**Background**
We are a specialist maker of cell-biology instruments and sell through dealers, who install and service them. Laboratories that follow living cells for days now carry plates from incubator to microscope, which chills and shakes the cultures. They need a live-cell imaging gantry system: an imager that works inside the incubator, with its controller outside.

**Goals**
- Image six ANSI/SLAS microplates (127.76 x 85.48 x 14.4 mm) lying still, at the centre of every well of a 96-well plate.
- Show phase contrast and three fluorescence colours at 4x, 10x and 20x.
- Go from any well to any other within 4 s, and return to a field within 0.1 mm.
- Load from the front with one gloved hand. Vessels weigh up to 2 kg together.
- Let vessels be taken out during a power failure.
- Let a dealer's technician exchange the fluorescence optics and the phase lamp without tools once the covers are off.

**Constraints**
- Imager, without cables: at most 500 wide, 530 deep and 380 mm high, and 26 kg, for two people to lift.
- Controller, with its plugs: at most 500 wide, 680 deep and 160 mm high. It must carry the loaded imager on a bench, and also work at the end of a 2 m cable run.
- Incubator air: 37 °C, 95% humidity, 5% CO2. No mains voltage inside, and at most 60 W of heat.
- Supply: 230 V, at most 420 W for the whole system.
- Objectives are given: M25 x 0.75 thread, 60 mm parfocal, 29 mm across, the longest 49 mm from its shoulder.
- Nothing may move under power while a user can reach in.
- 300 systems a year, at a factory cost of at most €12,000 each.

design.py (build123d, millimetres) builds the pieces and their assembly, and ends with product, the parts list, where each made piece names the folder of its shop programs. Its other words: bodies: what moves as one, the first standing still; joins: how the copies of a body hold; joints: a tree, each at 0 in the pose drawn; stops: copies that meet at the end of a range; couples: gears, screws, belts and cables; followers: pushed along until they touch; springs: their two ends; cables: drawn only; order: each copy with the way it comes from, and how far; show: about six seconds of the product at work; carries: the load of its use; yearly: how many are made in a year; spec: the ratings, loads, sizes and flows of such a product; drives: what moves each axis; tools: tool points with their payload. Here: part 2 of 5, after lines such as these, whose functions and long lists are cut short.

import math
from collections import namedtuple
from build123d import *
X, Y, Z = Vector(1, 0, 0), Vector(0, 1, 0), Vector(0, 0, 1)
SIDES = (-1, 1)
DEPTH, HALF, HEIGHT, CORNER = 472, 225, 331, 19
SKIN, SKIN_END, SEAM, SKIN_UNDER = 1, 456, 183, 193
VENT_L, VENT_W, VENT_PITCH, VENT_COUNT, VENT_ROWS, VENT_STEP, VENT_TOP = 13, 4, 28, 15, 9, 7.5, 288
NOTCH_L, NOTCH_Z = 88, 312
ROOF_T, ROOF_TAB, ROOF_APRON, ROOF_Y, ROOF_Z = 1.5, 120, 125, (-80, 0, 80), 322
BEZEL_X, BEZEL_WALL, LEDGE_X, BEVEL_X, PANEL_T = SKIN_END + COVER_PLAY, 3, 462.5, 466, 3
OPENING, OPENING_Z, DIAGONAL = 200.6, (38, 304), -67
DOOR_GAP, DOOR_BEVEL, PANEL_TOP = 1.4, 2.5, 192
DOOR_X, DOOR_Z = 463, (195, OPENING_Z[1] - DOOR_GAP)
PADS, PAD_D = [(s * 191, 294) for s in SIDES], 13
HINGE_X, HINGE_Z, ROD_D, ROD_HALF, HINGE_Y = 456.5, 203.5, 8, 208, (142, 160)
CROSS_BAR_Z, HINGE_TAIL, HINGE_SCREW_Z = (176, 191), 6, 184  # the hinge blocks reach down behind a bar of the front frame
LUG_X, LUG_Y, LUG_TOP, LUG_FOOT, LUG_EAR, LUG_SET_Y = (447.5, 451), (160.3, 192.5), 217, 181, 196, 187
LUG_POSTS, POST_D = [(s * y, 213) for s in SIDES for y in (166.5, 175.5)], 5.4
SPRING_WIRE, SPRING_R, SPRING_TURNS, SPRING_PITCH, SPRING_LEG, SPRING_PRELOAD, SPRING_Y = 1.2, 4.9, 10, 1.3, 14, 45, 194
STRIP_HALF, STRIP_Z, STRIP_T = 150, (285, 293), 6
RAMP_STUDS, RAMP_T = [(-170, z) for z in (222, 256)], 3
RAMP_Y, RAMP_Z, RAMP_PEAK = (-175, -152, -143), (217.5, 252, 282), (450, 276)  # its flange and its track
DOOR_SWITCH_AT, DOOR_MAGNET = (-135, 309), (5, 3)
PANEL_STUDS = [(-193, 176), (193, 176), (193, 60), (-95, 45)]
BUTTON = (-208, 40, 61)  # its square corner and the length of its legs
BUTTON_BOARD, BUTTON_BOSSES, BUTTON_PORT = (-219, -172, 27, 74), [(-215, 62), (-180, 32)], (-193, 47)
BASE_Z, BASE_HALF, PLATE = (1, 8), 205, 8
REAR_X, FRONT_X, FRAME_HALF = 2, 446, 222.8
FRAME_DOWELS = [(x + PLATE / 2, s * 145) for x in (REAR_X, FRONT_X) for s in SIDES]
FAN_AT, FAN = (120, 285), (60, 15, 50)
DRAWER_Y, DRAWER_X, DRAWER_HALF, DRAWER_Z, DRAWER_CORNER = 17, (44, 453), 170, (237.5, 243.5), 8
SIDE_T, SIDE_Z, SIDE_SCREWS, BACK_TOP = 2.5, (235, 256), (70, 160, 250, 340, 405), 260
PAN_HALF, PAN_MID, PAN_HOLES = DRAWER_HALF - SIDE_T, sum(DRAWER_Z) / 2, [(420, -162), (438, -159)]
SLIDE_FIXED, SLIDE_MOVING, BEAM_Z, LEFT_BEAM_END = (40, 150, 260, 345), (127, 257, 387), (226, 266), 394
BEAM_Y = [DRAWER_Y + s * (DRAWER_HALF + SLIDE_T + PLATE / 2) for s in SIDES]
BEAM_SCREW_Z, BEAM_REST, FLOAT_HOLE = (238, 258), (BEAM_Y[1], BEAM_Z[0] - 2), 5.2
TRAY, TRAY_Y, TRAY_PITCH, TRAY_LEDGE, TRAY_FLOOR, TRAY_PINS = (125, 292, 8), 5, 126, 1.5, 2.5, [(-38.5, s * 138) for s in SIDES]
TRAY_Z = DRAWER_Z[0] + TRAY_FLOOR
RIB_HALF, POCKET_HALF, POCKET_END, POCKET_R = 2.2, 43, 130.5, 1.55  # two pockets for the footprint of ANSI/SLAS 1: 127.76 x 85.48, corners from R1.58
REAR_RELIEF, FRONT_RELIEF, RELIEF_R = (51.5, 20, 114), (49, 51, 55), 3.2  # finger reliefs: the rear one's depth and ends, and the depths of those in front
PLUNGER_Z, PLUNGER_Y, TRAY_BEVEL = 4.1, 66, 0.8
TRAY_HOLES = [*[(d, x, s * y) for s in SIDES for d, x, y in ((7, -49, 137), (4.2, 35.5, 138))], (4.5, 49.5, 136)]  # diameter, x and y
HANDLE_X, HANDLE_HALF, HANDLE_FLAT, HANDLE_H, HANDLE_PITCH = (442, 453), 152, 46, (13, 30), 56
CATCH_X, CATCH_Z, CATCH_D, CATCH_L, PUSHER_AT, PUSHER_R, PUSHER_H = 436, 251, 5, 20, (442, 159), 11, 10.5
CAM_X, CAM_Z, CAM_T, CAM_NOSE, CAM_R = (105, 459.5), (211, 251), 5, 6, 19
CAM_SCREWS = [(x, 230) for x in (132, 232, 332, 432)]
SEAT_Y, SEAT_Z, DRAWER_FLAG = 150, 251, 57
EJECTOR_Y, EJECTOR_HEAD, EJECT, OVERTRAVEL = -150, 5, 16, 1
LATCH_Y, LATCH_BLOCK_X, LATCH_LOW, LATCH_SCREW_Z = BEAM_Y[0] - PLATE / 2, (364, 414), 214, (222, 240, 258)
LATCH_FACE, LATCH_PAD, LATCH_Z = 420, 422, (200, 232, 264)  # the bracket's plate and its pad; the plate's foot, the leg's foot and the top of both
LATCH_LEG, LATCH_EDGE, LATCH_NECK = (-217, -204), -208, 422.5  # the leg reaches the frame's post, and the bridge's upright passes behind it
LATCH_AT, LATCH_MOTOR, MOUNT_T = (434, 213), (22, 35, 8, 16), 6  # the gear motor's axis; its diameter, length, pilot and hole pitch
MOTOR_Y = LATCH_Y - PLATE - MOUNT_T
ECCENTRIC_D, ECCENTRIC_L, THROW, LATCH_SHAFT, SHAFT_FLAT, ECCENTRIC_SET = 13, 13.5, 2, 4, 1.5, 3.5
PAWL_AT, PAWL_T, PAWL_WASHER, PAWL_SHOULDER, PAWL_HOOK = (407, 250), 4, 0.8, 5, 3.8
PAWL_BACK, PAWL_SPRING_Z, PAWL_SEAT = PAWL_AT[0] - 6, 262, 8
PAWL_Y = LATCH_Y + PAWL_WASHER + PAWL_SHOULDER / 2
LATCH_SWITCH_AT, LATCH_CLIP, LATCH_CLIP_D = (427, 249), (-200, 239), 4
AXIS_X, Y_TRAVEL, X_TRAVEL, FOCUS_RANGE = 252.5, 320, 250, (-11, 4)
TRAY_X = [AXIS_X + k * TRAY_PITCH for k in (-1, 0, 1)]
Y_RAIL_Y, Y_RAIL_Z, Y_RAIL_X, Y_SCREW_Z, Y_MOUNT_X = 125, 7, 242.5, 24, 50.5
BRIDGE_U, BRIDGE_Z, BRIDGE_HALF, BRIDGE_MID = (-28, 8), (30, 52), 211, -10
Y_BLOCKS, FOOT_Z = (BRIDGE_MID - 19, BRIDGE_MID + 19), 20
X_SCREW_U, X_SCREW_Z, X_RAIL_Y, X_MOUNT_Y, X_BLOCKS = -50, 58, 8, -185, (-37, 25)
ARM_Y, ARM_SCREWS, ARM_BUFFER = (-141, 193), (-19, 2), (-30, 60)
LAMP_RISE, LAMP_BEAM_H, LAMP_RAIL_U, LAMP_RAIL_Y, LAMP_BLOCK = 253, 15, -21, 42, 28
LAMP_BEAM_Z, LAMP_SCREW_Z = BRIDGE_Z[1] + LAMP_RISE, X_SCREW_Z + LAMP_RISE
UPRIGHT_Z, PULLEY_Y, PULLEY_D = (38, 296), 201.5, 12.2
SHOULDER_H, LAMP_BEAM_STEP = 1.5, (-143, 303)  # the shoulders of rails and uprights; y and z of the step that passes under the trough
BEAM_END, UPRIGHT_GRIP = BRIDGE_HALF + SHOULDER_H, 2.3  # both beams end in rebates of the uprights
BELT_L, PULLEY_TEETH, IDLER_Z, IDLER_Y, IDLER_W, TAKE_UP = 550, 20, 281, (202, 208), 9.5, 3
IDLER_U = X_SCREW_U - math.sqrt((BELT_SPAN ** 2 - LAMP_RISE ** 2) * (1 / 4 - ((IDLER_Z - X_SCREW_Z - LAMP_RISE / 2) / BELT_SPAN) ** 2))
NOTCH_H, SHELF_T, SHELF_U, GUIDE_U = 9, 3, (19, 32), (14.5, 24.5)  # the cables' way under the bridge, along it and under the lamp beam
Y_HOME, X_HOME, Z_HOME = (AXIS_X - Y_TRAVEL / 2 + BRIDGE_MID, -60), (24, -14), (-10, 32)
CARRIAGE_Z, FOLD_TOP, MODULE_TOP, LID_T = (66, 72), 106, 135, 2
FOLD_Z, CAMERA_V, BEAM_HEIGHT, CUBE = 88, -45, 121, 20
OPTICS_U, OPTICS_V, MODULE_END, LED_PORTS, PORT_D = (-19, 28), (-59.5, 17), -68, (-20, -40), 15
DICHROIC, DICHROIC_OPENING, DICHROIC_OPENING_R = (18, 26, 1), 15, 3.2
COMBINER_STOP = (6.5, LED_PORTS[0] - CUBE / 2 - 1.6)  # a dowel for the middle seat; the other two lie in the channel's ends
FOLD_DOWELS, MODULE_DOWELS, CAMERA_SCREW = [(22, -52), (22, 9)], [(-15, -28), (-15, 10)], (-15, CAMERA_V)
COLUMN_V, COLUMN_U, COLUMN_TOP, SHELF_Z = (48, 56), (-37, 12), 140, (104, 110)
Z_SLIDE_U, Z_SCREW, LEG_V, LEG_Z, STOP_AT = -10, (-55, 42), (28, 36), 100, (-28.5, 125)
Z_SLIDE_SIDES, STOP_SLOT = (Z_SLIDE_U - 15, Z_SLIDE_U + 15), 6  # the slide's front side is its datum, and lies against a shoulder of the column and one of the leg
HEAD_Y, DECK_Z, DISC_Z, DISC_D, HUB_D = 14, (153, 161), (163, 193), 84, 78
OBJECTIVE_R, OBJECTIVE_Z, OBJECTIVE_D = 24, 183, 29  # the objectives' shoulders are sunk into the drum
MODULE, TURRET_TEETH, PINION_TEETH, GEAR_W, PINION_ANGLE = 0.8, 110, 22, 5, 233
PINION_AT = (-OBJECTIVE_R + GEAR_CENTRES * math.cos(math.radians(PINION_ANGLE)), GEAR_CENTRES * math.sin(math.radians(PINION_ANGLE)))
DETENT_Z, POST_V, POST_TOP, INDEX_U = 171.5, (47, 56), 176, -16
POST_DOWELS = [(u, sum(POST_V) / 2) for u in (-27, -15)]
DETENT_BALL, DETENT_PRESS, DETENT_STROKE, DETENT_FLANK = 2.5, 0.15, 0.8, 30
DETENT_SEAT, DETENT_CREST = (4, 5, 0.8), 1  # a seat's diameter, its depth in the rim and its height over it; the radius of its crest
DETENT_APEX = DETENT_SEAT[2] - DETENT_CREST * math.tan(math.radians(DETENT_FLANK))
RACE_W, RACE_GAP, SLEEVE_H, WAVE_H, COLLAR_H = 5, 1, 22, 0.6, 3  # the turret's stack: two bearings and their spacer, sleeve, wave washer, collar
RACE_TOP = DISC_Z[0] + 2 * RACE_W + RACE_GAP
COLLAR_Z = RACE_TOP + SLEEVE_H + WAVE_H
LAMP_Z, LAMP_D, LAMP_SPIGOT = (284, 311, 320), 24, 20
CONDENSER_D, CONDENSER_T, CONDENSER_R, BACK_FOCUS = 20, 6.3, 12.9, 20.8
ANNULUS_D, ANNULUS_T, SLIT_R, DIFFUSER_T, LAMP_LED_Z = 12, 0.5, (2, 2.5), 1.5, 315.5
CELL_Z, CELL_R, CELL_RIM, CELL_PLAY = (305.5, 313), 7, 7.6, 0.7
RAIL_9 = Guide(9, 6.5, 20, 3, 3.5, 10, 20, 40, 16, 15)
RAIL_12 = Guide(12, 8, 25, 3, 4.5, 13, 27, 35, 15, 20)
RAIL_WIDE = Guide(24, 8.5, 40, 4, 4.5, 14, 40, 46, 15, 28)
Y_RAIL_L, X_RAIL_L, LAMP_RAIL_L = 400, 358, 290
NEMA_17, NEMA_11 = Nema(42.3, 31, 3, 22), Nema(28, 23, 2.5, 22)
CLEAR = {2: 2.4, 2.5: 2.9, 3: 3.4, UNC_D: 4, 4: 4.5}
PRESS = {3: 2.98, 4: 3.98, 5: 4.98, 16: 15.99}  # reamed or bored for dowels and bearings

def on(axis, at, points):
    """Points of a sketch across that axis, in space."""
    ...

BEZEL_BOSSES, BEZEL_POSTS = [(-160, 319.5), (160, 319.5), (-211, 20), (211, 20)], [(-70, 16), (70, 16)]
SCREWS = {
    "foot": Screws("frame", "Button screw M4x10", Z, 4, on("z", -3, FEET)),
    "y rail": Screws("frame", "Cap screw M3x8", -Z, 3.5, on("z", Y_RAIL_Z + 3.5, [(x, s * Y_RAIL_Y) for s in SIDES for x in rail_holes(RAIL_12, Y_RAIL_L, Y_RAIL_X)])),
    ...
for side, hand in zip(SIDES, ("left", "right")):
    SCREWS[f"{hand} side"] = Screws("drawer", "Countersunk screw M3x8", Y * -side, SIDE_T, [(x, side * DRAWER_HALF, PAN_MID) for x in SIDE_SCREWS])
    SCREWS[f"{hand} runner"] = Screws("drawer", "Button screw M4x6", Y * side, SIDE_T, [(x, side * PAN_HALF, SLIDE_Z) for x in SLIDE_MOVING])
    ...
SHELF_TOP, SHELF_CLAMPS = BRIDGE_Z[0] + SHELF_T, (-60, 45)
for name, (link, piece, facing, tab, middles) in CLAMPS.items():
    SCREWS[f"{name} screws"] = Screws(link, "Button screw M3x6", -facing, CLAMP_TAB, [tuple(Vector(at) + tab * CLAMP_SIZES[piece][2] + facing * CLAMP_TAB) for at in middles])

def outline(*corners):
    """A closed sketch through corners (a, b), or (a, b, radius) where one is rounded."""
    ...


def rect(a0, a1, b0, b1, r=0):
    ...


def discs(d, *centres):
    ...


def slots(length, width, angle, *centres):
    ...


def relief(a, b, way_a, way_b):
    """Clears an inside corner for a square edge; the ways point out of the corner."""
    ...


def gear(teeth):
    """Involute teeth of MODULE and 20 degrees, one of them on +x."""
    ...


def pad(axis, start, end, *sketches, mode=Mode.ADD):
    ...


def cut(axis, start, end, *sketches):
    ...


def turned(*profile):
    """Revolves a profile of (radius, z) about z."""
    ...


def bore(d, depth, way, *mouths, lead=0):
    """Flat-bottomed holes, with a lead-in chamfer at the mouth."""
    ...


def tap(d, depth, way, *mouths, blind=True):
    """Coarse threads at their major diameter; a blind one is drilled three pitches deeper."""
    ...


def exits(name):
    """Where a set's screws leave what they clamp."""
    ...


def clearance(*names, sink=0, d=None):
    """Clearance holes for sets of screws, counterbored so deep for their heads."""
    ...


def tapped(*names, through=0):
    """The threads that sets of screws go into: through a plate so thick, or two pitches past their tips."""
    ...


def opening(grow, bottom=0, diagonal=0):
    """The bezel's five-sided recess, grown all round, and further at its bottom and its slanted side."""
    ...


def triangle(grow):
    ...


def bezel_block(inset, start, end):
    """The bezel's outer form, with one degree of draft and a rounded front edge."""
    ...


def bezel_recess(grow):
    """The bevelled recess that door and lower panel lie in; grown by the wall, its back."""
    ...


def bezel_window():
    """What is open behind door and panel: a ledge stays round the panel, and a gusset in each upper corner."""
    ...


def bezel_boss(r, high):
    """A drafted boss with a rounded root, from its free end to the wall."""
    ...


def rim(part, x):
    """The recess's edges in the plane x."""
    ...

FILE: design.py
def make_bezel():
    inside = DEPTH - BEZEL_WALL
    with BuildPart() as bezel:
        add(bezel_block(0, BEZEL_X, DEPTH))
        add(bezel_block(BEZEL_WALL, BEZEL_X, inside), mode=Mode.SUBTRACT)
        add(bezel_recess(BEZEL_WALL))
        add(bezel_recess(0), mode=Mode.SUBTRACT)
        for x, radius in ((DEPTH, 3), (BEVEL_X, 3), (LEDGE_X, 0.5), (inside, 1), (BEVEL_X - 0.4 * BEZEL_WALL, 1)):
            fillet(rim(bezel.part, x), radius)
        for bosses, x, d in ((BEZEL_BOSSES, FRONT_X + PLATE, 8), (BEZEL_POSTS, FRONT_X + PLATE, 3), (BUTTON_BOSSES, exits("button board")[0].X, 6)):
            with Locations(*[Plane(at, z_dir=X) for at in on("x", x, bosses)]):
                add(bezel_boss(d / 2, inside - x))
        with Locations(*[Plane(at, z_dir=X) for at in exits("bezel")]):  # for heat-set inserts, cored down to the wall
            Cone(2, 1.8, inside - FRONT_X - PLATE, align=(Align.CENTER, Align.CENTER, Align.MIN), mode=Mode.SUBTRACT)
        bore(4, 6, X, *exits("bezel"))
        bore(3, 6, X, *exits("button board"))
        cut("x", LEDGE_X - BEZEL_WALL, LEDGE_X, bezel_window(), discs(3.6, *PANEL_STUDS))
        cut("x", LEDGE_X - 1, LEDGE_X, discs(PAD_D + 0.4, *PADS))
        cut("x", inside, DEPTH, triangle(0.15))
        cut("x", LEDGE_X - BEZEL_WALL, DOOR_X, *[rect(s * (OPENING - 2), s * (OPENING + 5), HINGE_Z - 7.5, HINGE_Z + 7.5) for s in SIDES])  # room for the door's springs
    return bezel.part


def make_light_guide():
    with BuildPart() as guide:
        pad("x", DEPTH - 2 * BEZEL_WALL, DEPTH - BEZEL_WALL, triangle(2))
        pad("x", DEPTH - BEZEL_WALL, DEPTH, triangle(0))
        cut("x", DEPTH - 1.5, DEPTH, triangle(-2.3))
    return guide.part


def make_button_pad():
    with BuildPart() as button:
        pad("x", DEPTH - 1.5, DEPTH, triangle(-2.45))
        dots = [(BUTTON[0] + 9 + 5 * i, BUTTON[1] + 9 + 5 * j) for i in range(3) for j in range(3 - i)]
        cut("x", DEPTH - 1.5, DEPTH, discs(2, *dots))  # the status lights shine through these
    return button.part


def make_lower_panel():
    with BuildPart() as panel:
        pad("x", LEDGE_X, LEDGE_X + PANEL_T, opening(-0.6))
        cut("x", LEDGE_X, LEDGE_X + PANEL_T, rect(-HALF, HALF, PANEL_TOP, HEIGHT), discs(3, *PANEL_STUDS))
    return panel.part


def make_door():
    half, (low, high) = OPENING - DOOR_GAP, DOOR_Z
    with BuildPart() as door:
        pad("x", DOOR_X, DOOR_X + PANEL_T, outline((-half, low), (half, low), (half, high, 6), (-half, high, 6)))
        chamfer(door.edges().group_by(Axis.Z)[0].sort_by(Axis.X)[-1], DOOR_BEVEL)  # swings 1.7 clear of the lower panel
        bore(3, PANEL_T, X, *on("x", DOOR_X, RAMP_STUDS))
        bore(POST_D, PANEL_T, X, *on("x", DOOR_X, LUG_POSTS))
    return door.part


MAGNET_SEAT = (DOOR_X - STRIP_T, DOOR_SWITCH_AT[0], sum(STRIP_Z) / 2)


def make_door_strip():
    with BuildPart() as strip:  # stiffens the door's free edge, and carries the magnet of its switch
        pad("y", -STRIP_HALF, STRIP_HALF, rect(DOOR_X - STRIP_T, DOOR_X, *STRIP_Z))
        bore(DOOR_MAGNET[0] + 0.1, DOOR_MAGNET[1], X, MAGNET_SEAT)
    return strip.part


def make_door_ramp():
    (flange, left, right), (low, rise, high), face = RAMP_Y, RAMP_Z, DOOR_X - RAMP_T
    with BuildPart() as ramp:  # the drawer's cam runs up it, and then slides over its crest, which holds the door at 88 degrees
        pad("y", left, right, outline((DOOR_X, low), (DOOR_X, high), (face, high), (*RAMP_PEAK, 5), (face, rise, 20), (face, low)))
        pad("y", flange, left, rect(face, DOOR_X, low, RAMP_STUDS[1][1] + 5))
        bore(CLEAR[3], RAMP_T, X, *on("x", face, RAMP_STUDS))
    return ramp.part


def door_lug(side):
    (rear, bar), (inner, outer), front, eye = LUG_X, LUG_Y, DOOR_X - 0.5, 6
    with BuildPart() as lug:  # an eye on the rod's end, and a bar that lies on two posts of the door
        pad("y", inner, outer, outline((rear, HINGE_Z - eye), (front, HINGE_Z - eye), (front, HINGE_Z + eye), (bar, HINGE_Z + eye), (bar, LUG_TOP), (rear, LUG_TOP)))
        pad("y", LUG_FOOT, outer, outline((bar, HINGE_Z + eye), (front, HINGE_Z + eye), (front, LUG_TOP), (bar, LUG_TOP)))
        fillet(lug.edges().filter_by(Axis.X).filter_by(lambda e: abs(e.center().Y - LUG_FOOT) < 0.01 and e.center().Z < LUG_TOP - 1), 2.1)
        pad("y", outer, LUG_EAR, rect(rear, bar, HINGE_Z + eye, LUG_TOP))  # the spring's leg bears on this
        fillet(lug.edges().filter_by(Axis.X).filter_by(lambda e: abs(e.center().Y - outer) + abs(e.center().Z - HINGE_Z - eye) < 0.01 and e.center().X < bar), 2.1)
        bore(ROD_D + 0.05, outer - inner, Y, (HINGE_X, inner, HINGE_Z), lead=0.4)
        tap(3, HINGE_X - rear, X, (rear, LUG_SET_Y, HINGE_Z), blind=False)
        if side < 0:
            mirror(about=Plane.XZ, mode=Mode.REPLACE)
        clearance("door lugs")
    return lug.part


def make_left_door_lug():
    return door_lug(-1)


def make_right_door_lug():
    return door_lug(1)


def make_hinge_block():
    rear, front, heel, top = FRONT_X - HINGE_TAIL, DOOR_X - 0.5, HINGE_Z - (DOOR_X - HINGE_X), HINGE_Z + 6
    with BuildPart() as block:  # its heel stops the door at 90 degrees; leant on, the door sinks 2 onto the lower panel's edge
        pad("y", *HINGE_Y, outline((rear, HINGE_SCREW_Z - 6, 1), (FRONT_X, HINGE_SCREW_Z - 6), (FRONT_X, heel, 2.1), (front, heel, 7), (front, top, 5.4),
                                   (FRONT_X + 4, top, 4), (rear, HINGE_Z - 2, 4)))
        bore(ROD_D + 0.1, HINGE_Y[1] - HINGE_Y[0], Y, (HINGE_X, HINGE_Y[0], HINGE_Z), lead=0.4)
        clearance("hinge block")
    return block.part


def make_hinge_rod():
    r = ROD_D / 2
    with BuildPart() as rod:
        turned((0, -ROD_HALF), (r - 0.5, -ROD_HALF), (r, 0.5 - ROD_HALF), (r, ROD_HALF - 0.5), (r - 0.5, ROD_HALF), (0, ROD_HALF))
    return rod.part


BAR_EDGE = Vector(HINGE_X - FRONT_X - PLATE, HINGE_Z - CROSS_BAR_Z[1])  # the fixed leg leans on the cross bar's front edge
SPRING_LEAN = math.degrees(math.asin((SPRING_R + SPRING_WIRE / 2) / BAR_EDGE.length) - math.atan2(BAR_EDGE.X, BAR_EDGE.Y))
SPRING_RISE = SPRING_PITCH * (SPRING_TURNS + SPRING_LEAN / 360)


def spring_path(side):
    """About the hinge's axis: the fixed leg, the coil from outside inward, and the door's leg. Opening winds it tighter."""
    coil = Edge.make_helix(SPRING_PITCH, SPRING_RISE, SPRING_R, (0, 0, -SPRING_Y - SPRING_RISE)).rotate(Axis.Z, 180 - SPRING_LEAN)
    fixed, moving = (Z.cross(coil @ end) * SPRING_LEG / SPRING_R for end in (0, 1))
    path = [Edge.make_line(coil @ 0 - fixed, coil @ 0), coil, Edge.make_line(coil @ 1, coil @ 1 + moving)]
    return [edge.mirror(Plane.XY) for edge in path] if side > 0 else path


def door_spring(side):
    path = spring_path(side)
    with BuildPart() as spring:
        with BuildSketch(Plane(path[0] @ 0, z_dir=path[0] % 0)):
            Circle(SPRING_WIRE / 2)
        sweep(path=Wire(path))
    return spring.part


def make_left_door_spring():
    return door_spring(-1)


def make_right_door_spring():
    return door_spring(1)


# ---------------------------------------------------------------- frame
Y_SHOULDER, Y_POCKET = RAIL_12.width / 2, 23


def make_base_plate():
    low, top = BASE_Z
    with BuildPart() as base:
        pad("z", low, top, rect(REAR_X, FRONT_X + PLATE, -BASE_HALF, BASE_HALF, 2))
        for y in (-Y_RAIL_Y, Y_RAIL_Y):  # rail seats; the left wall of each is its shoulder
            cut("z", Y_RAIL_Z, top, rect(Y_RAIL_X - Y_RAIL_L / 2 - 5, FRONT_X + 1.5, y - Y_SHOULDER, y + Y_SHOULDER + 1, 4.5))
        cut("z", 2.5, top, rect(-10, Y_MOUNT_X + 18, -Y_POCKET, Y_POCKET, 5))  # the Y motor lies in this, and its walls locate the mount
        cut("z", 4, top, *[rect(x, x + 160, y, y + 85, 10) for x in (95, 270) for y in (-100, 15)])
        tapped("foot", "y mount", "y sensor", "skin bottom", "base clamp screws", through=top - low)
        tapped("y rail", through=Y_RAIL_Z - low)
        clearance("rear frame", "front frame")
        bore(PRESS[4], top - low, -Z, *on("z", top, FRAME_DOWELS), lead=0.3)
    return base.part


def frame_outline():
    """Its upper left corner is cut away for the cable trough."""
    top, roof, y = HEIGHT - SKIN, HEIGHT - ROOF_T, FRAME_HALF
    return outline((-217, BASE_Z[1]), (217, BASE_Z[1]), (y, 18), (y, top, 18), (SEAM + 3, top), (SEAM + 1, roof), (ROOF_TAB + 6, roof), (ROOF_TAB + 2, roof - ROOF_T),
                   (-ROOF_TAB - 2, roof - ROOF_T), (-ROOF_TAB - 6, roof), (-SEAM + 0.6, roof), (-SEAM + 0.6, NOTCH_Z), (-y, NOTCH_Z), (-y, 18))


def dowel_holes(dowels):
    """The first locates; the second has room for the error in their pitch."""
    for d, at in zip((4.1, 4.3), dowels):
        bore(d, 8, Z, (*at, BASE_Z[1]))


def make_rear_frame():
    x = REAR_X + PLATE
    with BuildPart() as frame:
        pad("x", REAR_X, x, frame_outline())
        cut("x", REAR_X, x, rect(-200, 200, 32, 183, 12), rect(-102, 22, 205, 305, 10), rect(-200, -128, 274, 300, 8), rect(50, 190, 198, 228, 8),
            rect(156, 200, 274, 308, 8), discs(FAN[0] - 4, FAN_AT))
        tapped("rear frame")
        tapped("trough")
        tapped("skin rear", "roof", "drawer sensor", "motion board", "fan", through=PLATE)
        clearance("left beam rear")
        clearance("right beam rear", "seat pin", d=FLOAT_HOLE)
        bore(PRESS[4], PLATE, -X, (x, *BEAM_REST))
        tap(4, PLATE, -X, (x, DRAWER_Y + EJECTOR_Y, SEAT_Z), blind=False)
        dowel_holes(FRAME_DOWELS[:2])
    return frame.part


Y_BUFFERS = [(FRONT_X, s * Y_RAIL_Y, 25) for s in SIDES]


def make_front_frame():
    x, (under, sill), left, right, notch = FRONT_X + PLATE, CROSS_BAR_Z, LATCH_LEG[1], BEAM_Y[1] - 5.5, ROD_HALF + 1.5
    with BuildPart() as frame:
        pad("x", FRONT_X, x, frame_outline())
        cut("x", FRONT_X, x, rect(-202, 202, 38, under, 8), outline((-notch, sill, 2), (notch, sill, 2), (notch, 216, 2), (right, 216, 2), (right, 305, 8), (-177, 305, 8),
                                                                    (left, 278, 8), (left, 216, 2), (-notch, 216, 2)))
        tapped("front frame", "trough")
        tapped("hinge block", "door switch", "roof front", through=PLATE)
        tap(3, PLATE, X, *Y_BUFFERS, blind=False)
        clearance("latch leg")
        clearance("bezel", d=CLEAR[4])  # the moulded bosses stray by 1 across the bezel
        clearance("right beam front", d=FLOAT_HOLE)
        bore(PRESS[4], PLATE, X, (FRONT_X, *BEAM_REST))
        bore(PRESS[16], PLATE, X, (FRONT_X, 0, Y_SCREW_Z), lead=0.3)  # 625 bearing
        dowel_holes(FRAME_DOWELS[2:])
    return frame.part


def slide_beam(side):
    y, hand = BEAM_Y[side > 0], "right" if side > 0 else "left"
    with BuildPart() as beam:
        pad("y", y - PLATE / 2, y + PLATE / 2, rect(REAR_X + PLATE, FRONT_X if side > 0 else LEFT_BEAM_END, *BEAM_Z))
        tapped(f"{hand} beam rear")
        clearance(f"{hand} slide", sink=3)
        if side > 0:
            tapped("right beam front")
        else:
            tapped("latch block", "beam clamps screws", through=PLATE)
            bore(4.5, PAWL_SEAT, -X, (LEFT_BEAM_END, PAWL_Y, PAWL_SPRING_Z))  # guides the pawl's spring
    return beam.part


def make_left_slide_beam():
    return slide_beam(-1)


def make_right_slide_beam():
    return slide_beam(1)


SEAT_L = DRAWER_X[0] - OVERTRAVEL - REAR_X - PLATE


SEAT_PROFILE = [(0, 0), (5, 0), (5, SEAT_L), (2.97, SEAT_L), (2.97, SEAT_L + 4), (1.5, SEAT_L + 9), (0, SEAT_L + 9)]


def make_seat_pin():
    with BuildPart() as pin:  # its nose takes out the slides' play; its shoulder stops the drawer a little past the latch's place
        turned(*SEAT_PROFILE)
        tap(4, 10, Z, (0, 0, 0))
    return pin.part


def make_ejector_sleeve():
    neck = SEAT_L - EJECTOR_HEAD
    with BuildPart() as ejector:  # its neck guides the spring
        turned((2.6, 0), (3.25, 0), (3.75, 0.5), (3.75, neck), (7, neck), (7, SEAT_L), (2.6, SEAT_L))
    return ejector.part


def make_latch_block():
    with BuildPart() as block:  # laps on the left beam's end, and carries the pawl beside it
        pad("y", LATCH_Y - PLATE, LATCH_Y, rect(*LATCH_BLOCK_X, LATCH_LOW, BEAM_Z[1]))
        clearance("latch block", sink=4.5)
        tapped("latch bracket")
        tap(4, PLATE, -Y, *on("y", LATCH_Y, [PAWL_AT]), blind=False)
    return block.part


def make_latch_bracket():
    rear, (outer, inner), (low, knee, top), (x, z) = LATCH_BLOCK_X[1], LATCH_LEG, LATCH_Z, LATCH_SWITCH_AT
    with BuildPart() as bracket:  # hangs the left beam from the frame's post, and carries the latch's motor and switch
        pad("x", rear, LATCH_FACE, outline((LATCH_Y, low, 2), (LATCH_Y, top), (LATCH_EDGE, top), (LATCH_EDGE, knee), (LATCH_EDGE + 8, knee, 6.2), (LATCH_EDGE + 8, low, 2)))
        pad("x", LATCH_FACE, LATCH_PAD, rect(LATCH_Y - PLATE, LATCH_Y, LATCH_LOW, top))  # its side locates the motor mount
        pad("x", LATCH_PAD, x + 4, rect(LATCH_Y - 6, LATCH_Y, z - 4, z + 4))
        pad("x", LATCH_FACE, LATCH_NECK, rect(LATCH_EDGE, inner, knee, top))
        pad("x", LATCH_NECK, FRONT_X, rect(outer, inner, knee, top))
        clearance("latch bracket", "latch mount")
        tapped("latch leg")
        tapped("latch clip", through=LATCH_FACE - rear)
        tap(4, 6, -Y, (x, LATCH_Y, z), blind=False)
    return bracket.part


def make_latch_motor_mount():
    (x, z), half = LATCH_AT, LATCH_MOTOR[0] / 2 + 0.5
    with BuildPart() as mount:
        pad("y", MOTOR_Y, MOTOR_Y + MOUNT_T, discs(2 * half, LATCH_AT), rect(LATCH_FACE, x, z - half, z + half))
        bore(LATCH_MOTOR[2] + 0.05, MOUNT_T, Y, (x, MOTOR_Y, z), lead=0.3)
        clearance("latch motor", sink=3)
        tapped("latch mount")
    return mount.part


ECCENTRIC_PROFILE = [(0, 0), (ECCENTRIC_D / 2, 0), (ECCENTRIC_D / 2, ECCENTRIC_L - 0.5), (ECCENTRIC_D / 2 - 0.5, ECCENTRIC_L), (0, ECCENTRIC_L)]


def make_latch_eccentric():
    with BuildPart() as eccentric:  # half a turn lifts the pawl's hook by 5.2
        turned(*ECCENTRIC_PROFILE)
        bore(LATCH_SHAFT, ECCENTRIC_L, Z, (THROW, 0, 0), lead=0.3)
        tap(3, ECCENTRIC_D / 2 + THROW, X, (-ECCENTRIC_D / 2, 0, ECCENTRIC_SET), blind=False)
    return eccentric.part


RELEASE_HOLE = (427, VENT_TOP - (VENT_ROWS - 1) * VENT_STEP)  # without power, a pin through the lowest front vent and into this hole frees the drawer


def make_pawl():
    (x, z), hook, top, side = PAWL_AT, CATCH_X + CATCH_D / 2 + 0.05, CATCH_Z + CATCH_D / 2 + 0.05, PAWL_Y - PAWL_T / 2
    sole, toe, throat, chin, ear = LATCH_AT[1] - THROW + ECCENTRIC_D / 2, LATCH_AT[0] + 6, CATCH_X - 4.5, LATCH_SWITCH_AT[1] - 3.5, PAWL_SPRING_Z + 4
    with BuildPart() as pawl:  # the pivot lies below the catch pin, so a pull on the drawer draws the hook in; the foot rests on the eccentric
        pad("y", side, side + PAWL_T, outline((PAWL_BACK, ear, 1.5), (PAWL_BACK, z - 6, 10), (x + 9, sole, 5), (toe, sole, 1), (toe, sole + 4, 3), (throat, sole + 15, 4),
                                              (x + 13, sole + 15, 3), (x + 11, chin, 3), (throat, chin, 1), (throat, top, 2), (hook, top), (hook, top - PAWL_HOOK),
                                              (hook + 1.2, top - PAWL_HOOK), (hook + 7, top + 2.5, 1), (hook + 7, top + 7, 2), (x + 5, top + 7, 3), (x + 1, ear, 1.5)))
        bore(5.05, PAWL_T, Y, (x, side, z))
        bore(3.2, PAWL_T, Y, *on("y", side, [RELEASE_HOLE]))
        bore(3.1, 2, Y, *on("y", side, [LATCH_SWITCH_AT]))  # for the magnet that tells the switch that the hook is down
    return pawl.part


# ---------------------------------------------------------------- drawer
def make_drawer_pan():
    rear, front, (low, top), half, corner = DRAWER_X[0] + SIDE_T, DRAWER_X[1], DRAWER_Z, PAN_HALF, DRAWER_CORNER
    long, wide = TRAY[0] / 2 + 1, TRAY[1] / 2 + 1
    with BuildPart() as pan:  # a frame of plate; the trays lie in its rebate
        pad("z", low, top, outline((rear, -half), (front - corner, -half), (front, corner - half), (front, half - corner), (front - corner, half), (rear, half)))
        cut("z", low, top, rect(TRAY_X[0] - 57, TRAY_X[2] + 57, TRAY_Y - POCKET_END - 1, TRAY_Y + POCKET_END + 1, 6))
        cut("z", TRAY_Z, top, rect(TRAY_X[0] - long, TRAY_X[2] + long, TRAY_Y - wide, TRAY_Y + wide, 4.2))
        bore(2.6, top - low, Z, *on("z", low, PAN_HOLES))  # it hangs by these in the anodising bath
        bore(PRESS[4], TRAY_FLOOR, Z, *[(x + a, TRAY_Y + b, low) for x in TRAY_X for a, b in TRAY_PINS])
        clearance("handle")
        tapped("left side", "right side", "drawer back")
        tapped("pusher", through=top - low)
    return pan.part


def make_left_drawer_side():
    (rear, front), (low, top), apron = DRAWER_X, SIDE_Z, CAM_SCREWS[0][1] - 5
    with BuildPart() as wall:  # its apron carries the door cam
        pad("y", -DRAWER_HALF, -PAN_HALF, outline((rear, low), (CAM_X[0], low, 3), (CAM_X[0] + 8, apron, 3), (front - 10, apron, 4), (front, low, 4), (front, top, 8), (rear, top)))
        clearance("left side", "left runner", "cam", "catch pin")
    return wall.part


def make_right_drawer_side():
    (rear, front), (low, top) = DRAWER_X, SIDE_Z
    with BuildPart() as wall:
        pad("y", PAN_HALF, DRAWER_HALF, outline((rear, low), (front, low, 1), (front, top, 18), (rear, top)))
        clearance("right side", "right runner")
    return wall.part


def make_drawer_back():
    rear, half = DRAWER_X[0], PAN_HALF - 0.5
    with BuildPart() as wall:
        pad("x", rear, rear + SIDE_T, rect(-half, half, SIDE_Z[0], BACK_TOP, 2))
        bore(6, SIDE_T, X, (rear, SEAT_Y, SEAT_Z))
        bore(10, SIDE_T, X, (rear, EJECTOR_Y, SEAT_Z))  # passes the head of the ejector's screw
        bore(PRESS[3], SIDE_T, X, (rear, DRAWER_FLAG, SEAT_Z))
        clearance("drawer back")
    return wall.part


CATCH_PROFILE = [(0, 0), (CATCH_D / 2, 0), (CATCH_D / 2, CATCH_L - 0.5), (CATCH_D / 2 - 0.5, CATCH_L), (0, CATCH_L)]


def make_catch_pin():
    with BuildPart() as pin:
        turned(*CATCH_PROFILE)
        tap(2.5, 6.5, Z, (0, 0, 0))
    return pin.part


def make_tray_pin():
    r, land = 2.01, TRAY_FLOOR + 1.5
    with BuildPart() as pin:  # pressed in until it is flush below, where the objectives pass; tapered above a short land, so that a tilted tray lifts off
        turned((0, 0), (r - 0.2, 0), (r, 0.3), (r, land), (r - 1.1, land + 4), (0, land + 4))
    return pin.part


# Flush with the pocket's walls. A plate presses each 3 mm ball in by 0.37 of its 0.9, so it meets the ball on a slope
TRAY_PLUNGERS = [((0, s * POCKET_END, PLUNGER_Z), Y * s) for s in SIDES] + [((POCKET_HALF, s * PLUNGER_Y, PLUNGER_Z), X) for s in SIDES]


def tray_opening(side, ledge=0):
    """A pocket's rim, from the rib along its front, its end and its back; with a ledge, the window in its floor."""
    x, r, (deep, near, far), (step, short, long) = POCKET_HALF, RELIEF_R, REAR_RELIEF, FRONT_RELIEF
    rib, end, back, corner = RIB_HALF + ledge, POCKET_END - ledge, 2 * ledge - x, r if ledge else POCKET_R
    front = {-1: [(long, 59, r), (x, 59, 1), (x, 80, 1), (short, 80, r), (short, 118, r), (x, 118, 1)],  # a tab between two reliefs
             1: [(long, 55, r), (step, 55, 1), (step, 61, r), (x, 61, 1)]}[side]
    beside_rib = [(back, rib, r)] if ledge else [(back, rib + 7, 1), (back - 5, rib + 7, r), (back - 5, rib, r)]
    corners = [(long, rib, r), *front, (x, end, corner), (back, end, corner), (back, far, 2), (-deep, far, r), (-deep, near, r), (back, near, 2), *beside_rib]
    return outline(*[(a, side * b, radius) for a, b, radius in corners])


def make_tray():
    long, wide, high = TRAY
    with BuildPart() as tray:  # two pockets for ANSI/SLAS microplates, with a rib of the full height between them
        pad("z", 0, high, rect(-long / 2, long / 2, -wide / 2, wide / 2, 2))
        cut("z", TRAY_LEDGE, high, *[tray_opening(s) for s in SIDES])
        cut("z", 0, TRAY_LEDGE, *[tray_opening(s, 2) for s in SIDES])
        chamfer(tray.edges().group_by(Axis.Z)[-1], TRAY_BEVEL)
        bore(4.1, high, Z, (*TRAY_PINS[0], 0), lead=0.5)
        cut("z", 0, high, slots(6, 4.1, 90, TRAY_PINS[1]))
        for d, *at in TRAY_HOLES:
            bore(d, high, Z, (*at, 0))
        for at, way in TRAY_PLUNGERS:
            tap(5, 16, way, Vector(at) - way * 4, blind=False)
            bore(5.2, 20, way, Vector(at) + way * 12)
    return tray.part


def handle_bow(inset=0):
    seat, tip = DRAWER_Z[1], HANDLE_HALF - 28
    end, top = seat + HANDLE_H[0], seat + HANDLE_H[1]
    if inset:  # the finger groove
        return outline((-tip, end + 1, 3.2), (-tip, end - 6, 3.2), (-HANDLE_FLAT, top - 17, 60), (HANDLE_FLAT, top - 17, 60), (tip, end - 6, 3.2), (tip, end + 1, 3.2),
                       (HANDLE_FLAT, top - inset, 60), (-HANDLE_FLAT, top - inset, 60))
    return outline((-HANDLE_HALF, seat), (HANDLE_HALF, seat), (HANDLE_HALF, end, 7), (HANDLE_FLAT, top, 80), (-HANDLE_FLAT, top, 80), (-HANDLE_HALF, end, 7))


HANDLE_EDGE, GROOVE_DEPTH, GROOVE_R = 3, 2.5, 2


def make_handle():
    with BuildPart() as handle:
        pad("x", *HANDLE_X, handle_bow())
        rims = handle.edges().group_by(Axis.X)
        fillet([e for e in rims[0] + rims[-1] if e.center().Z > DRAWER_Z[1] + 0.1], HANDLE_EDGE)
        cut("x", HANDLE_X[1] - GROOVE_DEPTH, HANDLE_X[1], handle_bow(6))
        fillet(handle.edges().filter_by_position(Axis.X, HANDLE_X[1] - GROOVE_DEPTH - 0.01, HANDLE_X[1] - GROOVE_DEPTH + 0.01), GROOVE_R)
        tapped("handle")
    return handle.part


def make_door_cam():
    (rear, front), (low, top), seat = CAM_X, CAM_Z, DRAWER_Z[0]
    with BuildPart() as cam:  # its nose pushes the door open, and its long sole holds it so until the drawer is back
        pad("y", -PAN_HALF, CAM_T - PAN_HALF, outline((rear, low, 4), (front, low, CAM_R), (front, top, 2), (front - CAM_NOSE, top, 1), (front - CAM_NOSE, seat, 3.2), (rear, seat)))
        tapped("cam", through=CAM_T)
    return cam.part


def make_door_pusher():
    with BuildPart() as pusher:  # keeps a twisted door off the drawer's right corner
        turned((2.25, 0), (PUSHER_R - 1, 0), (PUSHER_R, 1), (PUSHER_R, 3), (PUSHER_R - 1, 4), (5, 4), (5, PUSHER_H), (2.25, PUSHER_H))
    return pusher.part


# ---------------------------------------------------------------- bridge
Y_STOP = (Y_MOUNT_X + PLATE, 0, 40.5)

def make_y_motor_mount():
    tongue = Y_POCKET - 0.03
    with BuildPart() as mount:
        pad("x", Y_MOUNT_X, Y_MOUNT_X + PLATE, outline((-tongue, 3, 2), (tongue, 3, 2), (tongue, BASE_Z[1]), (33, BASE_Z[1]), (33, 18), (22, 18), (22, 45, 3),
                                                       (-22, 45, 3), (-22, 18), (-33, 18), (-33, BASE_Z[1]), (-tongue, BASE_Z[1])))
        cut("x", Y_MOUNT_X, Y_MOUNT_X + PLATE, *[relief(s * tongue, BASE_Z[1], s, -1) for s in SIDES])
        bore(NEMA_17.pilot + 0.1, PLATE, X, (Y_MOUNT_X, 0, Y_SCREW_Z), lead=0.5)
        clearance("y motor", "y mount")
        tap(3, PLATE, -X, Y_STOP, blind=False)
    return mount.part


def make_bridge_foot():
    y = -Y_RAIL_Y
    with BuildPart() as foot:
        pad("z", FOOT_Z, BRIDGE_Z[0], rect(BRIDGE_MID - 37.5, BRIDGE_MID + 37.5, y - 15, y + 15, 2))
        clearance("y blocks", sink=4)
        tapped("bridge foot", "cable shelf", through=BRIDGE_Z[0] - FOOT_Z)
        bore(PRESS[4], 10, -Z, (BRIDGE_MID, y, BRIDGE_Z[0]), lead=0.3)
        bore(PRESS[3], 10, -Z, (X_HOME[0], y, BRIDGE_Z[0]), lead=0.3)
    return foot.part


def make_bridge_beam():
    low, top = BRIDGE_Z
    with BuildPart() as beam:
        pad("z", low, top, rect(*BRIDGE_U, -BEAM_END, BEAM_END))
        pad("z", top, top + SHOULDER_H, rect(BRIDGE_MID + RAIL_WIDE.width / 2, BRIDGE_U[1], 10 - Y_RAIL_Y, Y_RAIL_Y - 10))  # the rail's shoulder
        cut("z", low, low + 9, *[rect(BRIDGE_U[0] + 5, BRIDGE_U[1] - 5, a, b, 6) for a, b in ((-108, -70), (-50, -18), (18, 108))])
        cut("z", low, low + NOTCH_H, rect(BRIDGE_U[0] - 5, BRIDGE_U[1] + 5, -171, -140))  # the cables pass here
        clearance("bridge foot", sink=15)
        tapped("x rail", "y nut block", "x mount", "x arm", "left upright", "right upright", "bridge clamp screws", "redriver")
        for s in SIDES:
            bore(4.1, 7, Z, (BRIDGE_MID, s * Y_RAIL_Y, low), lead=0.3)
            bore(PRESS[4], 8, Y * -s, (BRIDGE_MID, s * BEAM_END, UPRIGHT_Z[0]), lead=0.3)
        bore(PRESS[3], 9, Z, (BRIDGE_MID, Y_HOME[1], low), lead=0.3)
    return beam.part


def make_lamp_beam():
    (rear, front), waist = BRIDGE_U, -15
    with BuildPart() as beam:  # waisted where the lamp travels
        pad("z", LAMP_BEAM_Z - LAMP_BEAM_H, LAMP_BEAM_Z, outline((rear, -BEAM_END), (front, -BEAM_END), (front, -130, 2), (waist, -130, 7), (waist, 160, 7),
                                                                 (front, 160, 2), (front, BEAM_END), (rear, BEAM_END)))
        pad("z", LAMP_BEAM_Z, LAMP_BEAM_Z + SHOULDER_H, rect(rear, LAMP_RAIL_U - RAIL_9.width / 2, LAMP_RAIL_Y - LAMP_RAIL_L / 2, LAMP_RAIL_Y + LAMP_RAIL_L / 2))  # the rail's shoulder
        cut("z", LAMP_BEAM_STEP[1], LAMP_BEAM_Z, rect(rear, front, -BEAM_END, LAMP_BEAM_STEP[0]))
        tapped("lamp rail", "lamp arm", "left upright", "right upright", "cable guide")
        for s in SIDES:
            bore(PRESS[4], 8, Y * -s, (BRIDGE_MID, s * BEAM_END, UPRIGHT_Z[1]), lead=0.3)
    return beam.part


def make_upright():
    with BuildPart() as upright:  # stands on the bridge beam by one shoulder and carries the lamp beam on the other, so the portal is square within 1 mrad
        pad("y", BEAM_END, BRIDGE_HALF + PLATE, rect(*BRIDGE_U, BRIDGE_Z[0], LAMP_BEAM_Z - 2, 2))
        pad("y", BRIDGE_HALF, BEAM_END, rect(*BRIDGE_U, BRIDGE_Z[1], LAMP_BEAM_Z - LAMP_BEAM_H))
        cut("y", BRIDGE_HALF, BRIDGE_HALF + PLATE, slots(100, 16, 90, (BRIDGE_MID, 112), (BRIDGE_MID, 222)))
        cut("y", BRIDGE_HALF, BRIDGE_HALF + PLATE, slots(CLEAR[3] + 2 * TAKE_UP, CLEAR[3], 0, *[(u, z) for u, _, z in SCREWS["idler bracket"].seats]))
        clearance("right upright", sink=5)
        bore(4.2, PLATE, Y, *[(BRIDGE_MID, BEAM_END, z) for z in UPRIGHT_Z], lead=0.3)
    return upright.part


def make_idler_bracket():
    (inner, outer), low, high = IDLER_Y, IDLER_Z - 7, IDLER_Z + 7
    with BuildPart() as bracket:  # slides back along the upright's slots: 3 of take-up either way is 1.5 of belt
        pad("y", inner, outer, rect(IDLER_U - 7, BRIDGE_U[1] - TAKE_UP, low, high, 3))
        pad("y", outer, BRIDGE_HALF, rect(BRIDGE_U[0] + TAKE_UP, BRIDGE_U[1] - TAKE_UP, low, high, 3))
        tapped("idler bracket", through=BRIDGE_HALF - inner)
        tapped("idler", through=outer - inner)
    return bracket.part


def make_cable_shelf():
    (rear, front), ear = SHELF_U, BRIDGE_U[1] + 2
    left, right = [[(rear, y + 6, 2), (ear, y + 6, 3), (ear, y - 6, 3), (rear, y - 6, 2)] for y in SHELF_CLAMPS]
    with BuildPart() as shelf:  # carries the carriage's rolling loop over the Y screw
        pad("z", BRIDGE_Z[0], SHELF_TOP, outline((rear, -121, 2), (front, -121, 2), (front, 195, 2), (rear, 195, 2), *right, (rear, 20, 2), (23, 15, 2), (23, -15, 2),
                                                 (rear, -20, 2), *left))
        clearance("cable shelf")
        tapped("shelf clamps screws", through=SHELF_T)
    return shelf.part


def make_cable_guide():
    (rear, front), top = GUIDE_U, LAMP_BEAM_Z - LAMP_BEAM_H
    (u, left, _), (_, right, _) = exits("cable guide")
    with BuildPart() as guide:  # keeps the lamp's rolling loop off the vessels
        pad("z", top - SHELF_T, top, outline((rear, -200, 2), (front, -200, 2), (front, 195, 2), (rear, 195, 2), (rear, right + 7, 3), (u - 6, right + 7, 3), (u - 6, right - 7, 3),
                                             (rear, right - 7, 3), (rear, left + 7, 3), (u - 6, left + 7, 3), (u - 6, left - 7, 3), (rear, left - 7, 3)))
        clearance("cable guide")
    return guide.part


NUT_BORE = 11.1


def make_y_nut_block():
    u = BRIDGE_U[1]
    with BuildPart() as block:
        pad("x", u, u + 10, rect(-15, 15, Y_SCREW_Z - 9, 50, 3))
        bore(NUT_BORE, 10, -X, (u + 10, 0, Y_SCREW_Z), lead=0.4)
        clearance("y nut block")
        tapped("y nut", through=10)
    return block.part


def make_x_motor_mount():
    u, z, seat = X_SCREW_U, X_SCREW_Z, BRIDGE_Z[1]
    with BuildPart() as mount:  # located by the beam's top and rear faces
        pad("y", X_MOUNT_Y, X_MOUNT_Y + PLATE, outline((u - 21, z - 21, 3), (BRIDGE_U[0], z - 21, 2), (BRIDGE_U[0], seat), (BRIDGE_U[1], seat), (BRIDGE_U[1], seat + 13),
                                                       (u + 25, seat + 13, 4), (u + 21, z + 21, 3), (u - 21, z + 21, 3)))
        cut("y", X_MOUNT_Y, X_MOUNT_Y + PLATE, relief(BRIDGE_U[0], seat, 1, -1))
        bore(NEMA_17.pilot + 0.1, PLATE, Y, (u, X_MOUNT_Y, z), lead=0.5)
        clearance("x motor")
        clearance("x mount", sink=4)
        tap(3, PLATE, Y, (ARM_BUFFER[0], X_MOUNT_Y, ARM_BUFFER[1]), blind=False)
    return mount.part


def make_bearing_arm():
    u, z, seat, y = X_SCREW_U, X_SCREW_Z, BRIDGE_Z[1], ARM_Y[1]
    with BuildPart() as arm:  # located by the beam's top and rear faces
        pad("y", y, y + PLATE, outline((u - 11, z - 11, 11), (BRIDGE_U[0], z - 11, 1), (BRIDGE_U[0], seat), (BRIDGE_U[1], seat), (BRIDGE_U[1], seat + 13),
                                       (u + 10, seat + 13, 4), (u + 5, z + 11, 8), (u - 11, z + 11, 11)))
        cut("y", y, y + PLATE, relief(BRIDGE_U[0], seat, 1, -1))
        bore(PRESS[16], PLATE, Y, (u, y, z), lead=0.3)  # 625 bearing, from either side
        bore(PRESS[16], 1, -Y, (u, y + PLATE, z), lead=0.3)
        clearance("x arm", sink=4)
        tap(3, PLATE, Y, (ARM_BUFFER[0], y, ARM_BUFFER[1]), blind=False)
    return arm.part


# ---------------------------------------------------------------- optical head
COLUMN_DOWEL, DECK_DOWEL = (-12, COLUMN_V[0] + 4), (-13, LEG_V[0] + 4)


def make_carriage_plate():
    low, top = CARRIAGE_Z
    with BuildPart() as plate:
        pad("z", low, top, outline((37.5, -60, 3), (37.5, 57, 3), (-37, 57, 3), (-37, 9, 4), (X_SCREW_U - 19, 9, 3), (X_SCREW_U - 19, -9, 3), (-31, -9, 4), (-31, -60, 3)))
        clearance("x blocks", "x nut block", "column", sink=4)
        tapped("fold block", "x sensor", "z sensor", "carriage clamp screws", through=top - low)
        bore(PRESS[3], top - low, -Z, *on("z", top, [COLUMN_DOWEL, *FOLD_DOWELS]), lead=0.3)
    return plate.part


def make_x_nut_block():
    with BuildPart() as block:
        pad("y", -5, 5, rect(X_SCREW_U - 18, X_SCREW_U + 18, X_SCREW_Z - 8, CARRIAGE_Z[0]))
        bore(NUT_BORE, 10, Y, (X_SCREW_U, -5, X_SCREW_Z), lead=0.4)
        tapped("x nut", through=10)
        tapped("x nut block")
    return block.part


def make_column():
    (rear, front), (inner, outer), low = COLUMN_U, COLUMN_V, CARRIAGE_Z[1]
    with BuildPart() as column:  # a channel round the focus slide, with a shelf for the focus motor
        pad("y", 27, outer, outline((rear, low), (front, low), (front, COLUMN_TOP), (rear, COLUMN_TOP), (rear, SHELF_Z[1], 4.2), (Z_SCREW[0] - 15, SHELF_Z[1]),
                                    (Z_SCREW[0] - 15, SHELF_Z[0]), (rear, SHELF_Z[0], 4.2)))
        pad("y", 22, 27, rect(front - 4, front, low, COLUMN_TOP))
        cut("y", 27, inner, rect(rear + 4, front - 4, low, COLUMN_TOP))
        pad("y", inner - SHOULDER_H, inner, rect(Z_SLIDE_SIDES[1], front - 4, low, COLUMN_TOP))  # the slide's shoulder
        travel = FOCUS_RANGE[1] - FOCUS_RANGE[0]
        cut("y", inner, outer, slots(travel + 4, STOP_SLOT, 90, (STOP_AT[0], STOP_AT[1] + sum(FOCUS_RANGE) / 2)))  # hard stops, up and down
        bore(NEMA_11.pilot + 0.1, 2.2, Z, (*Z_SCREW, SHELF_Z[0]), lead=0.4)
        bore(14.3, 6, Z, (*Z_SCREW, SHELF_Z[0]))  # centres the focus spring
        clearance("z motor")
        clearance("z slide base", sink=4)
        tapped("column")
        tapped("head board", through=8)
        bore(3.1, 7, Z, (*COLUMN_DOWEL, low), lead=0.3)
    return column.part


def make_focus_leg():
    rear, front = COLUMN_U[0] + 4.6, COLUMN_U[1] - 5
    with BuildPart() as leg:
        pad("y", *LEG_V, rect(rear, front, LEG_Z, DECK_Z[0]))
        pad("y", LEG_V[1], LEG_V[1] + SHOULDER_H, rect(Z_SLIDE_SIDES[1], front, LEG_Z, DECK_Z[0]))  # the slide's shoulder
        clearance("z slide table", sink=4)
        tapped("deck")
        bore(PRESS[4], 8, -Y, (STOP_AT[0], LEG_V[1], STOP_AT[1]), lead=0.3)
        bore(PRESS[3], 6, -Z, (*DECK_DOWEL, DECK_Z[0]), lead=0.3)
        bore(PRESS[3], 8, Z, (*Z_HOME, LEG_Z), lead=0.3)
    return leg.part


def make_turret_deck():
    (low, top), centre = DECK_Z, (-OBJECTIVE_R, 0)
    with BuildPart() as deck:
        pad("z", low, top, outline((16, -15, 8), (16, 40, 8), (-1, 57, 4), (-71, 57, 6), (-71, -58, 4), (-39, -58, 4), (-30, -15, 8)))
        pad("z", top, DISC_Z[0], discs(10.4, centre))  # bears on the inner ring only
        bore(20, 8, Z, (0, 0, low))
        bore(8, 10, Z, (*centre, low))
        bore(12.5, 2.5, Z, (*centre, low), lead=0.3)
        bore(NEMA_11.pilot + 0.1, 2.2, Z, (*PINION_AT, low), lead=0.4)
        bore(6.5, 8, Z, (*PINION_AT, low))
        bore(7.1, 8, Z, (*Z_SCREW, low), lead=0.3)
        bore(3.1, 8, Z, (*DECK_DOWEL, low), lead=0.3)
        clearance("deck", "turret motor", sink=4)
        clearance("z nut")
        tapped("post", through=top - low)
        bore(PRESS[3], top - low, -Z, *on("z", top, POST_DOWELS), lead=0.3)
    return deck.part


def make_detent_post():
    with BuildPart() as post:
        pad("y", *POST_V, rect(-37, -5, DECK_Z[1], POST_TOP))
        clearance("post")
        bore(3.05, 5.5, Z, *on("z", DECK_Z[1], POST_DOWELS), lead=0.3)
        tap(4, POST_V[1] - POST_V[0], Y, *[(u, POST_V[0], DETENT_Z) for u in (-OBJECTIVE_R, INDEX_U)], blind=False)
    return post.part


STATIONS = (0, 120, 240)


def around(r, angle):
    return r * math.cos(math.radians(angle)), r * math.sin(math.radians(angle))


DETENT_WAYS = [Vector(around(1, a + 90)) for a in STATIONS]
INDEX_WAY = Vector(around(1, math.degrees(math.acos((INDEX_U + OBJECTIVE_R) / (DISC_D / 2)))))
INDEX_MAGNET = INDEX_WAY * (DISC_D / 2 - 2.1) + Z * DETENT_Z
DETENT_PLACES = [way * DISC_D / 2 + Z * DETENT_Z for way in DETENT_WAYS]


def make_detent_seat():
    d, deep, high = DETENT_SEAT
    r, ramp = d / 2, (d / 2 - DETENT_CREST) * math.tan(math.radians(DETENT_FLANK))
    with BuildPart() as seat:  # hardened, and set in with retaining compound; the ball climbs its ramp and drops into its cone, and never touches the disc
        turned((0, -deep), (r - 0.3, -deep), (r, 0.5 - deep), (r, high - ramp), (DETENT_CREST, high), (0, DETENT_APEX))
    return seat.part


def make_turret_disc():
    low, top = DISC_Z
    with BuildPart() as disc:
        pad("z", low + GEAR_W, top, discs(DISC_D))
        pad("z", low, low + GEAR_W, discs(HUB_D + 0.08))
        chamfer(disc.edges().group_by(Axis.Z)[0], 0.5)
        bore(PRESS[16], RACE_TOP - low, Z, (0, 0, low), lead=0.3)  # a pair of 688 bearings, and the spacer between their outer rings
        bore(13.5, top - low, Z, (0, 0, low))
        bore(25, top - low, Z, *[(*around(OBJECTIVE_R, a), low) for a in STATIONS])  # M25 x 0.75 objective seats
        bore(OBJECTIVE_D + 1, top - OBJECTIVE_Z, -Z, *[(*around(OBJECTIVE_R, a), top) for a in STATIONS])
        for way, at in zip(DETENT_WAYS, DETENT_PLACES):
            bore(DETENT_SEAT[0] + 0.1, DETENT_SEAT[1], -way, at)
        bore(3.1, 3, INDEX_WAY, INDEX_MAGNET)
    return disc.part


def make_turret_gear():
    with BuildPart() as ring:
        pad("z", 0, GEAR_W, gear(TURRET_TEETH))
        bore(HUB_D, GEAR_W, -Z, (0, 0, GEAR_W), lead=0.5)
    return ring.part


PINION_HUB, PINION_H, PINION_BORE = 13, 11, 5


def make_turret_pinion():
    with BuildPart() as pinion:
        pad("z", 0, GEAR_W, gear(PINION_TEETH))
        pad("z", GEAR_W, PINION_H, discs(PINION_HUB))
        bore(PINION_BORE, PINION_H, Z, (0, 0, 0))
        tap(3, PINION_HUB / 2, X, (0, 0, 8), blind=False)
    return pinion.part


def make_turret_spindle():
    shoulder = COLLAR_Z - DECK_Z[0]
    end = shoulder + COLLAR_H + 8.4
    with BuildPart() as spindle:  # pressed into the deck; the inner rings slide on it; M6 at the top
        turned((0, 0), (6, 0), (6, 2.5), (4.02, 2.5), (4.02, 9), (3.995, 10), (3.995, shoulder - 0.3), (3.7, shoulder), (2.3, shoulder), (2.3, shoulder + 2),
               (3, shoulder + 2.7), (3, end - 0.7), (2.3, end), (0, end))
    return spindle.part


def make_bearing_spacer():
    with BuildPart() as spacer:  # between the outer rings only, so the preload passes through both rows of balls
        turned((6.3, 0), (7.85, 0), (7.85, RACE_GAP), (6.3, RACE_GAP))
    return spacer.part


def make_preload_sleeve():
    with BuildPart() as sleeve:  # leads the wave washer's 25 N to the upper inner ring
        turned((4.05, 0), (5.2, 0), (5.2, SLEEVE_H - 1.5), (7, SLEEVE_H - 1.5), (7, SLEEVE_H), (4.05, SLEEVE_H))
    return sleeve.part


def make_spindle_collar():
    with BuildPart() as collar:  # drawn onto the spindle's shoulder, which sets the wave washer's height
        turned((3.05, 0), (7, 0), (7, COLLAR_H), (3.05, COLLAR_H))
    return collar.part


def cube_channel(start, end):
    """A pocket for prisms or seats of square section, with its corners relieved for the cutter."""
    half = CUBE / 2 + 0.1
    with BuildSketch() as channel:
        add(rect(-half, half, start - half, end + half))
        add(discs(6.6, *[(s * (half - 2.2), v) for s in SIDES for v in (start - half + 2.2, end + half - 2.2)]))
    return channel.sketch


def make_fold_block():
    low = CARRIAGE_Z[1]
    with BuildPart() as block:
        pad("z", low, FOLD_TOP, rect(*OPTICS_U, *OPTICS_V, 2))
        cut("z", low, FOLD_Z + CUBE / 2, cube_channel(CAMERA_V, 0))
        bore(25.1, 7, -Z, (0, 0, FOLD_TOP), lead=0.3)  # tube lens
        bore(19, 9, -Z, (0, 0, FOLD_TOP))
        bore(22, 7.5, X, (OPTICS_U[0], CAMERA_V, FOLD_Z), lead=0.3)  # the camera turns and slides here until its set screw is tight
        tap(3, 8, -Z, (*CAMERA_SCREW, FOLD_TOP), blind=False)
        bore(14, 10, X, (OPTICS_U[0], CAMERA_V, FOLD_Z))
        clearance("fold block", sink=25)
        tapped("module", "head clamp screws")
        bore(PRESS[3], 7, -Z, *on("z", FOLD_TOP, MODULE_DOWELS), lead=0.3)
        bore(3.05, 6, Z, *on("z", low, FOLD_DOWELS), lead=0.3)
    return block.part


SPIGOT_R = 10.98


def make_camera_adapter():
    with BuildPart() as adapter:  # C-mount: 1 inch, 32 threads
        turned((7, -7), (10.5, -7), (SPIGOT_R, -6.5), (SPIGOT_R, 0), (14, 0), (14, 4.5), (12, 4.5), (12, 6), (12.7, 6), (12.7, 8.1), (12.2, 8.6), (7, 8.6))
    return adapter.part


LED_MOUTHS = [((OPTICS_U[1], v, BEAM_HEIGHT), -X) for v in LED_PORTS] + [((0, MODULE_END, BEAM_HEIGHT), Y)]
PORT_DEPTH, RING_L, LENS_T, FILTER_T = 15, 6.8, 5, 2  # the rest is an O-ring of 1.5, squeezed by a fifth


def make_module_body():
    with BuildPart() as body:
        pad("z", FOLD_TOP, MODULE_TOP, rect(*OPTICS_U, MODULE_END, OPTICS_V[1], 2))
        cut("z", BEAM_HEIGHT - CUBE / 2, MODULE_TOP, cube_channel(LED_PORTS[1], 0))
        bore(25.1, 3.5, Z, (0, 0, FOLD_TOP), lead=0.3)  # emission filter
        bore(18, 6, Z, (0, 0, FOLD_TOP))
        for mouth, way in LED_MOUTHS:
            bore(PORT_D + 0.1, PORT_DEPTH, way, mouth, lead=0.3)
            bore(13, PORT_DEPTH + 4, way, mouth)
        clearance("module")
        tapped("module lid", "side leds", "end led")
        bore(3.1, 5, Z, *on("z", FOLD_TOP, MODULE_DOWELS), lead=0.3)
        bore(PRESS[3], BEAM_HEIGHT - CUBE / 2 - FOLD_TOP, Z, (*COMBINER_STOP, FOLD_TOP), lead=0.3)
    return body.part


def make_dichroic_seat():
    h, back, half = CUBE / 2, DICHROIC[2] * math.sqrt(2), DICHROIC_OPENING / 2
    tip = h - 2
    with BuildPart() as seat:  # holds a plate at 45 degrees with its coated face through the origin; what the plate passes goes along z, between the cheeks
        pad("x", -h, h, outline((-tip, -h), (h, -h), (h, tip), (tip + back, tip), (-tip, -tip - back)))
        cut("z", -h, h, rect(-half, half, -CUBE, half, DICHROIC_OPENING_R))
    return seat.part


def make_module_lid():
    with BuildPart() as lid:
        pad("z", MODULE_TOP, MODULE_TOP + LID_T, rect(*OPTICS_U, MODULE_END, OPTICS_V[1], 2))
        bore(18, LID_T, Z, (0, 0, MODULE_TOP))
        clearance("module lid", "module")
    return lid.part


def make_lens_ring():
    with BuildPart() as ring:
        turned((6.25, 0), (PORT_D / 2, 0), (PORT_D / 2, RING_L - 0.3), (PORT_D / 2 - 0.3, RING_L), (6.25, RING_L))
    return ring.part


def make_lamp_carriage():
    seat, (_, collar, top) = LAMP_BEAM_Z + RAIL_9.top, LAMP_Z
    with BuildPart() as carriage:
        pad("z", seat, top, outline((17, -16, 4), (17, 13, 2), (29, 13, 3), (29, 27, 3), (-9, 27, 6), (-9, 41, 3), (-33, 41, 3), (-33, -6, 4), (X_SCREW_U - 13, -6), (X_SCREW_U - 13, -16)))
        pad("z", collar, seat, outline((17, -13, 4), (17, 13, 4), (-13, 13, 13), (-13, -13, 13)))
        pad("z", LAMP_SCREW_Z - 8, seat, rect(X_SCREW_U - 13, -29, -16, -6))
        bore(LAMP_SPIGOT, top - collar, Z, (0, 0, collar), lead=0.5)
        bore(NUT_BORE, 10, -Y, (X_SCREW_U, -6, LAMP_SCREW_Z), lead=0.4)
        clearance("lamp block")
        tapped("lamp nut", through=10)
        tapped("lamp", through=9)
        tapped("lamp clamp screws", through=top - seat)
    return carriage.part


def lamp_housing_profile():
    (low, collar, top), r, spigot = LAMP_Z, LAMP_D / 2, LAMP_SPIGOT / 2 - 0.02
    lens, room, flat = CONDENSER_D / 2 + 0.05, CELL_RIM + CELL_PLAY, LAMP_Z[0] + CONDENSER_T
    return [(lens, low), (r - 0.5, low), (r, low + 0.5), (r, collar), (spigot, collar), (spigot, top - 0.5), (spigot - 0.5, top), (8.05, top), (8.05, LAMP_LED_Z),
            (5, LAMP_LED_Z), (5, CELL_Z[1]), (room, CELL_Z[1]), (room, CELL_Z[0] - 2), (9, CELL_Z[0] - 4), (9, flat), (lens, flat)]
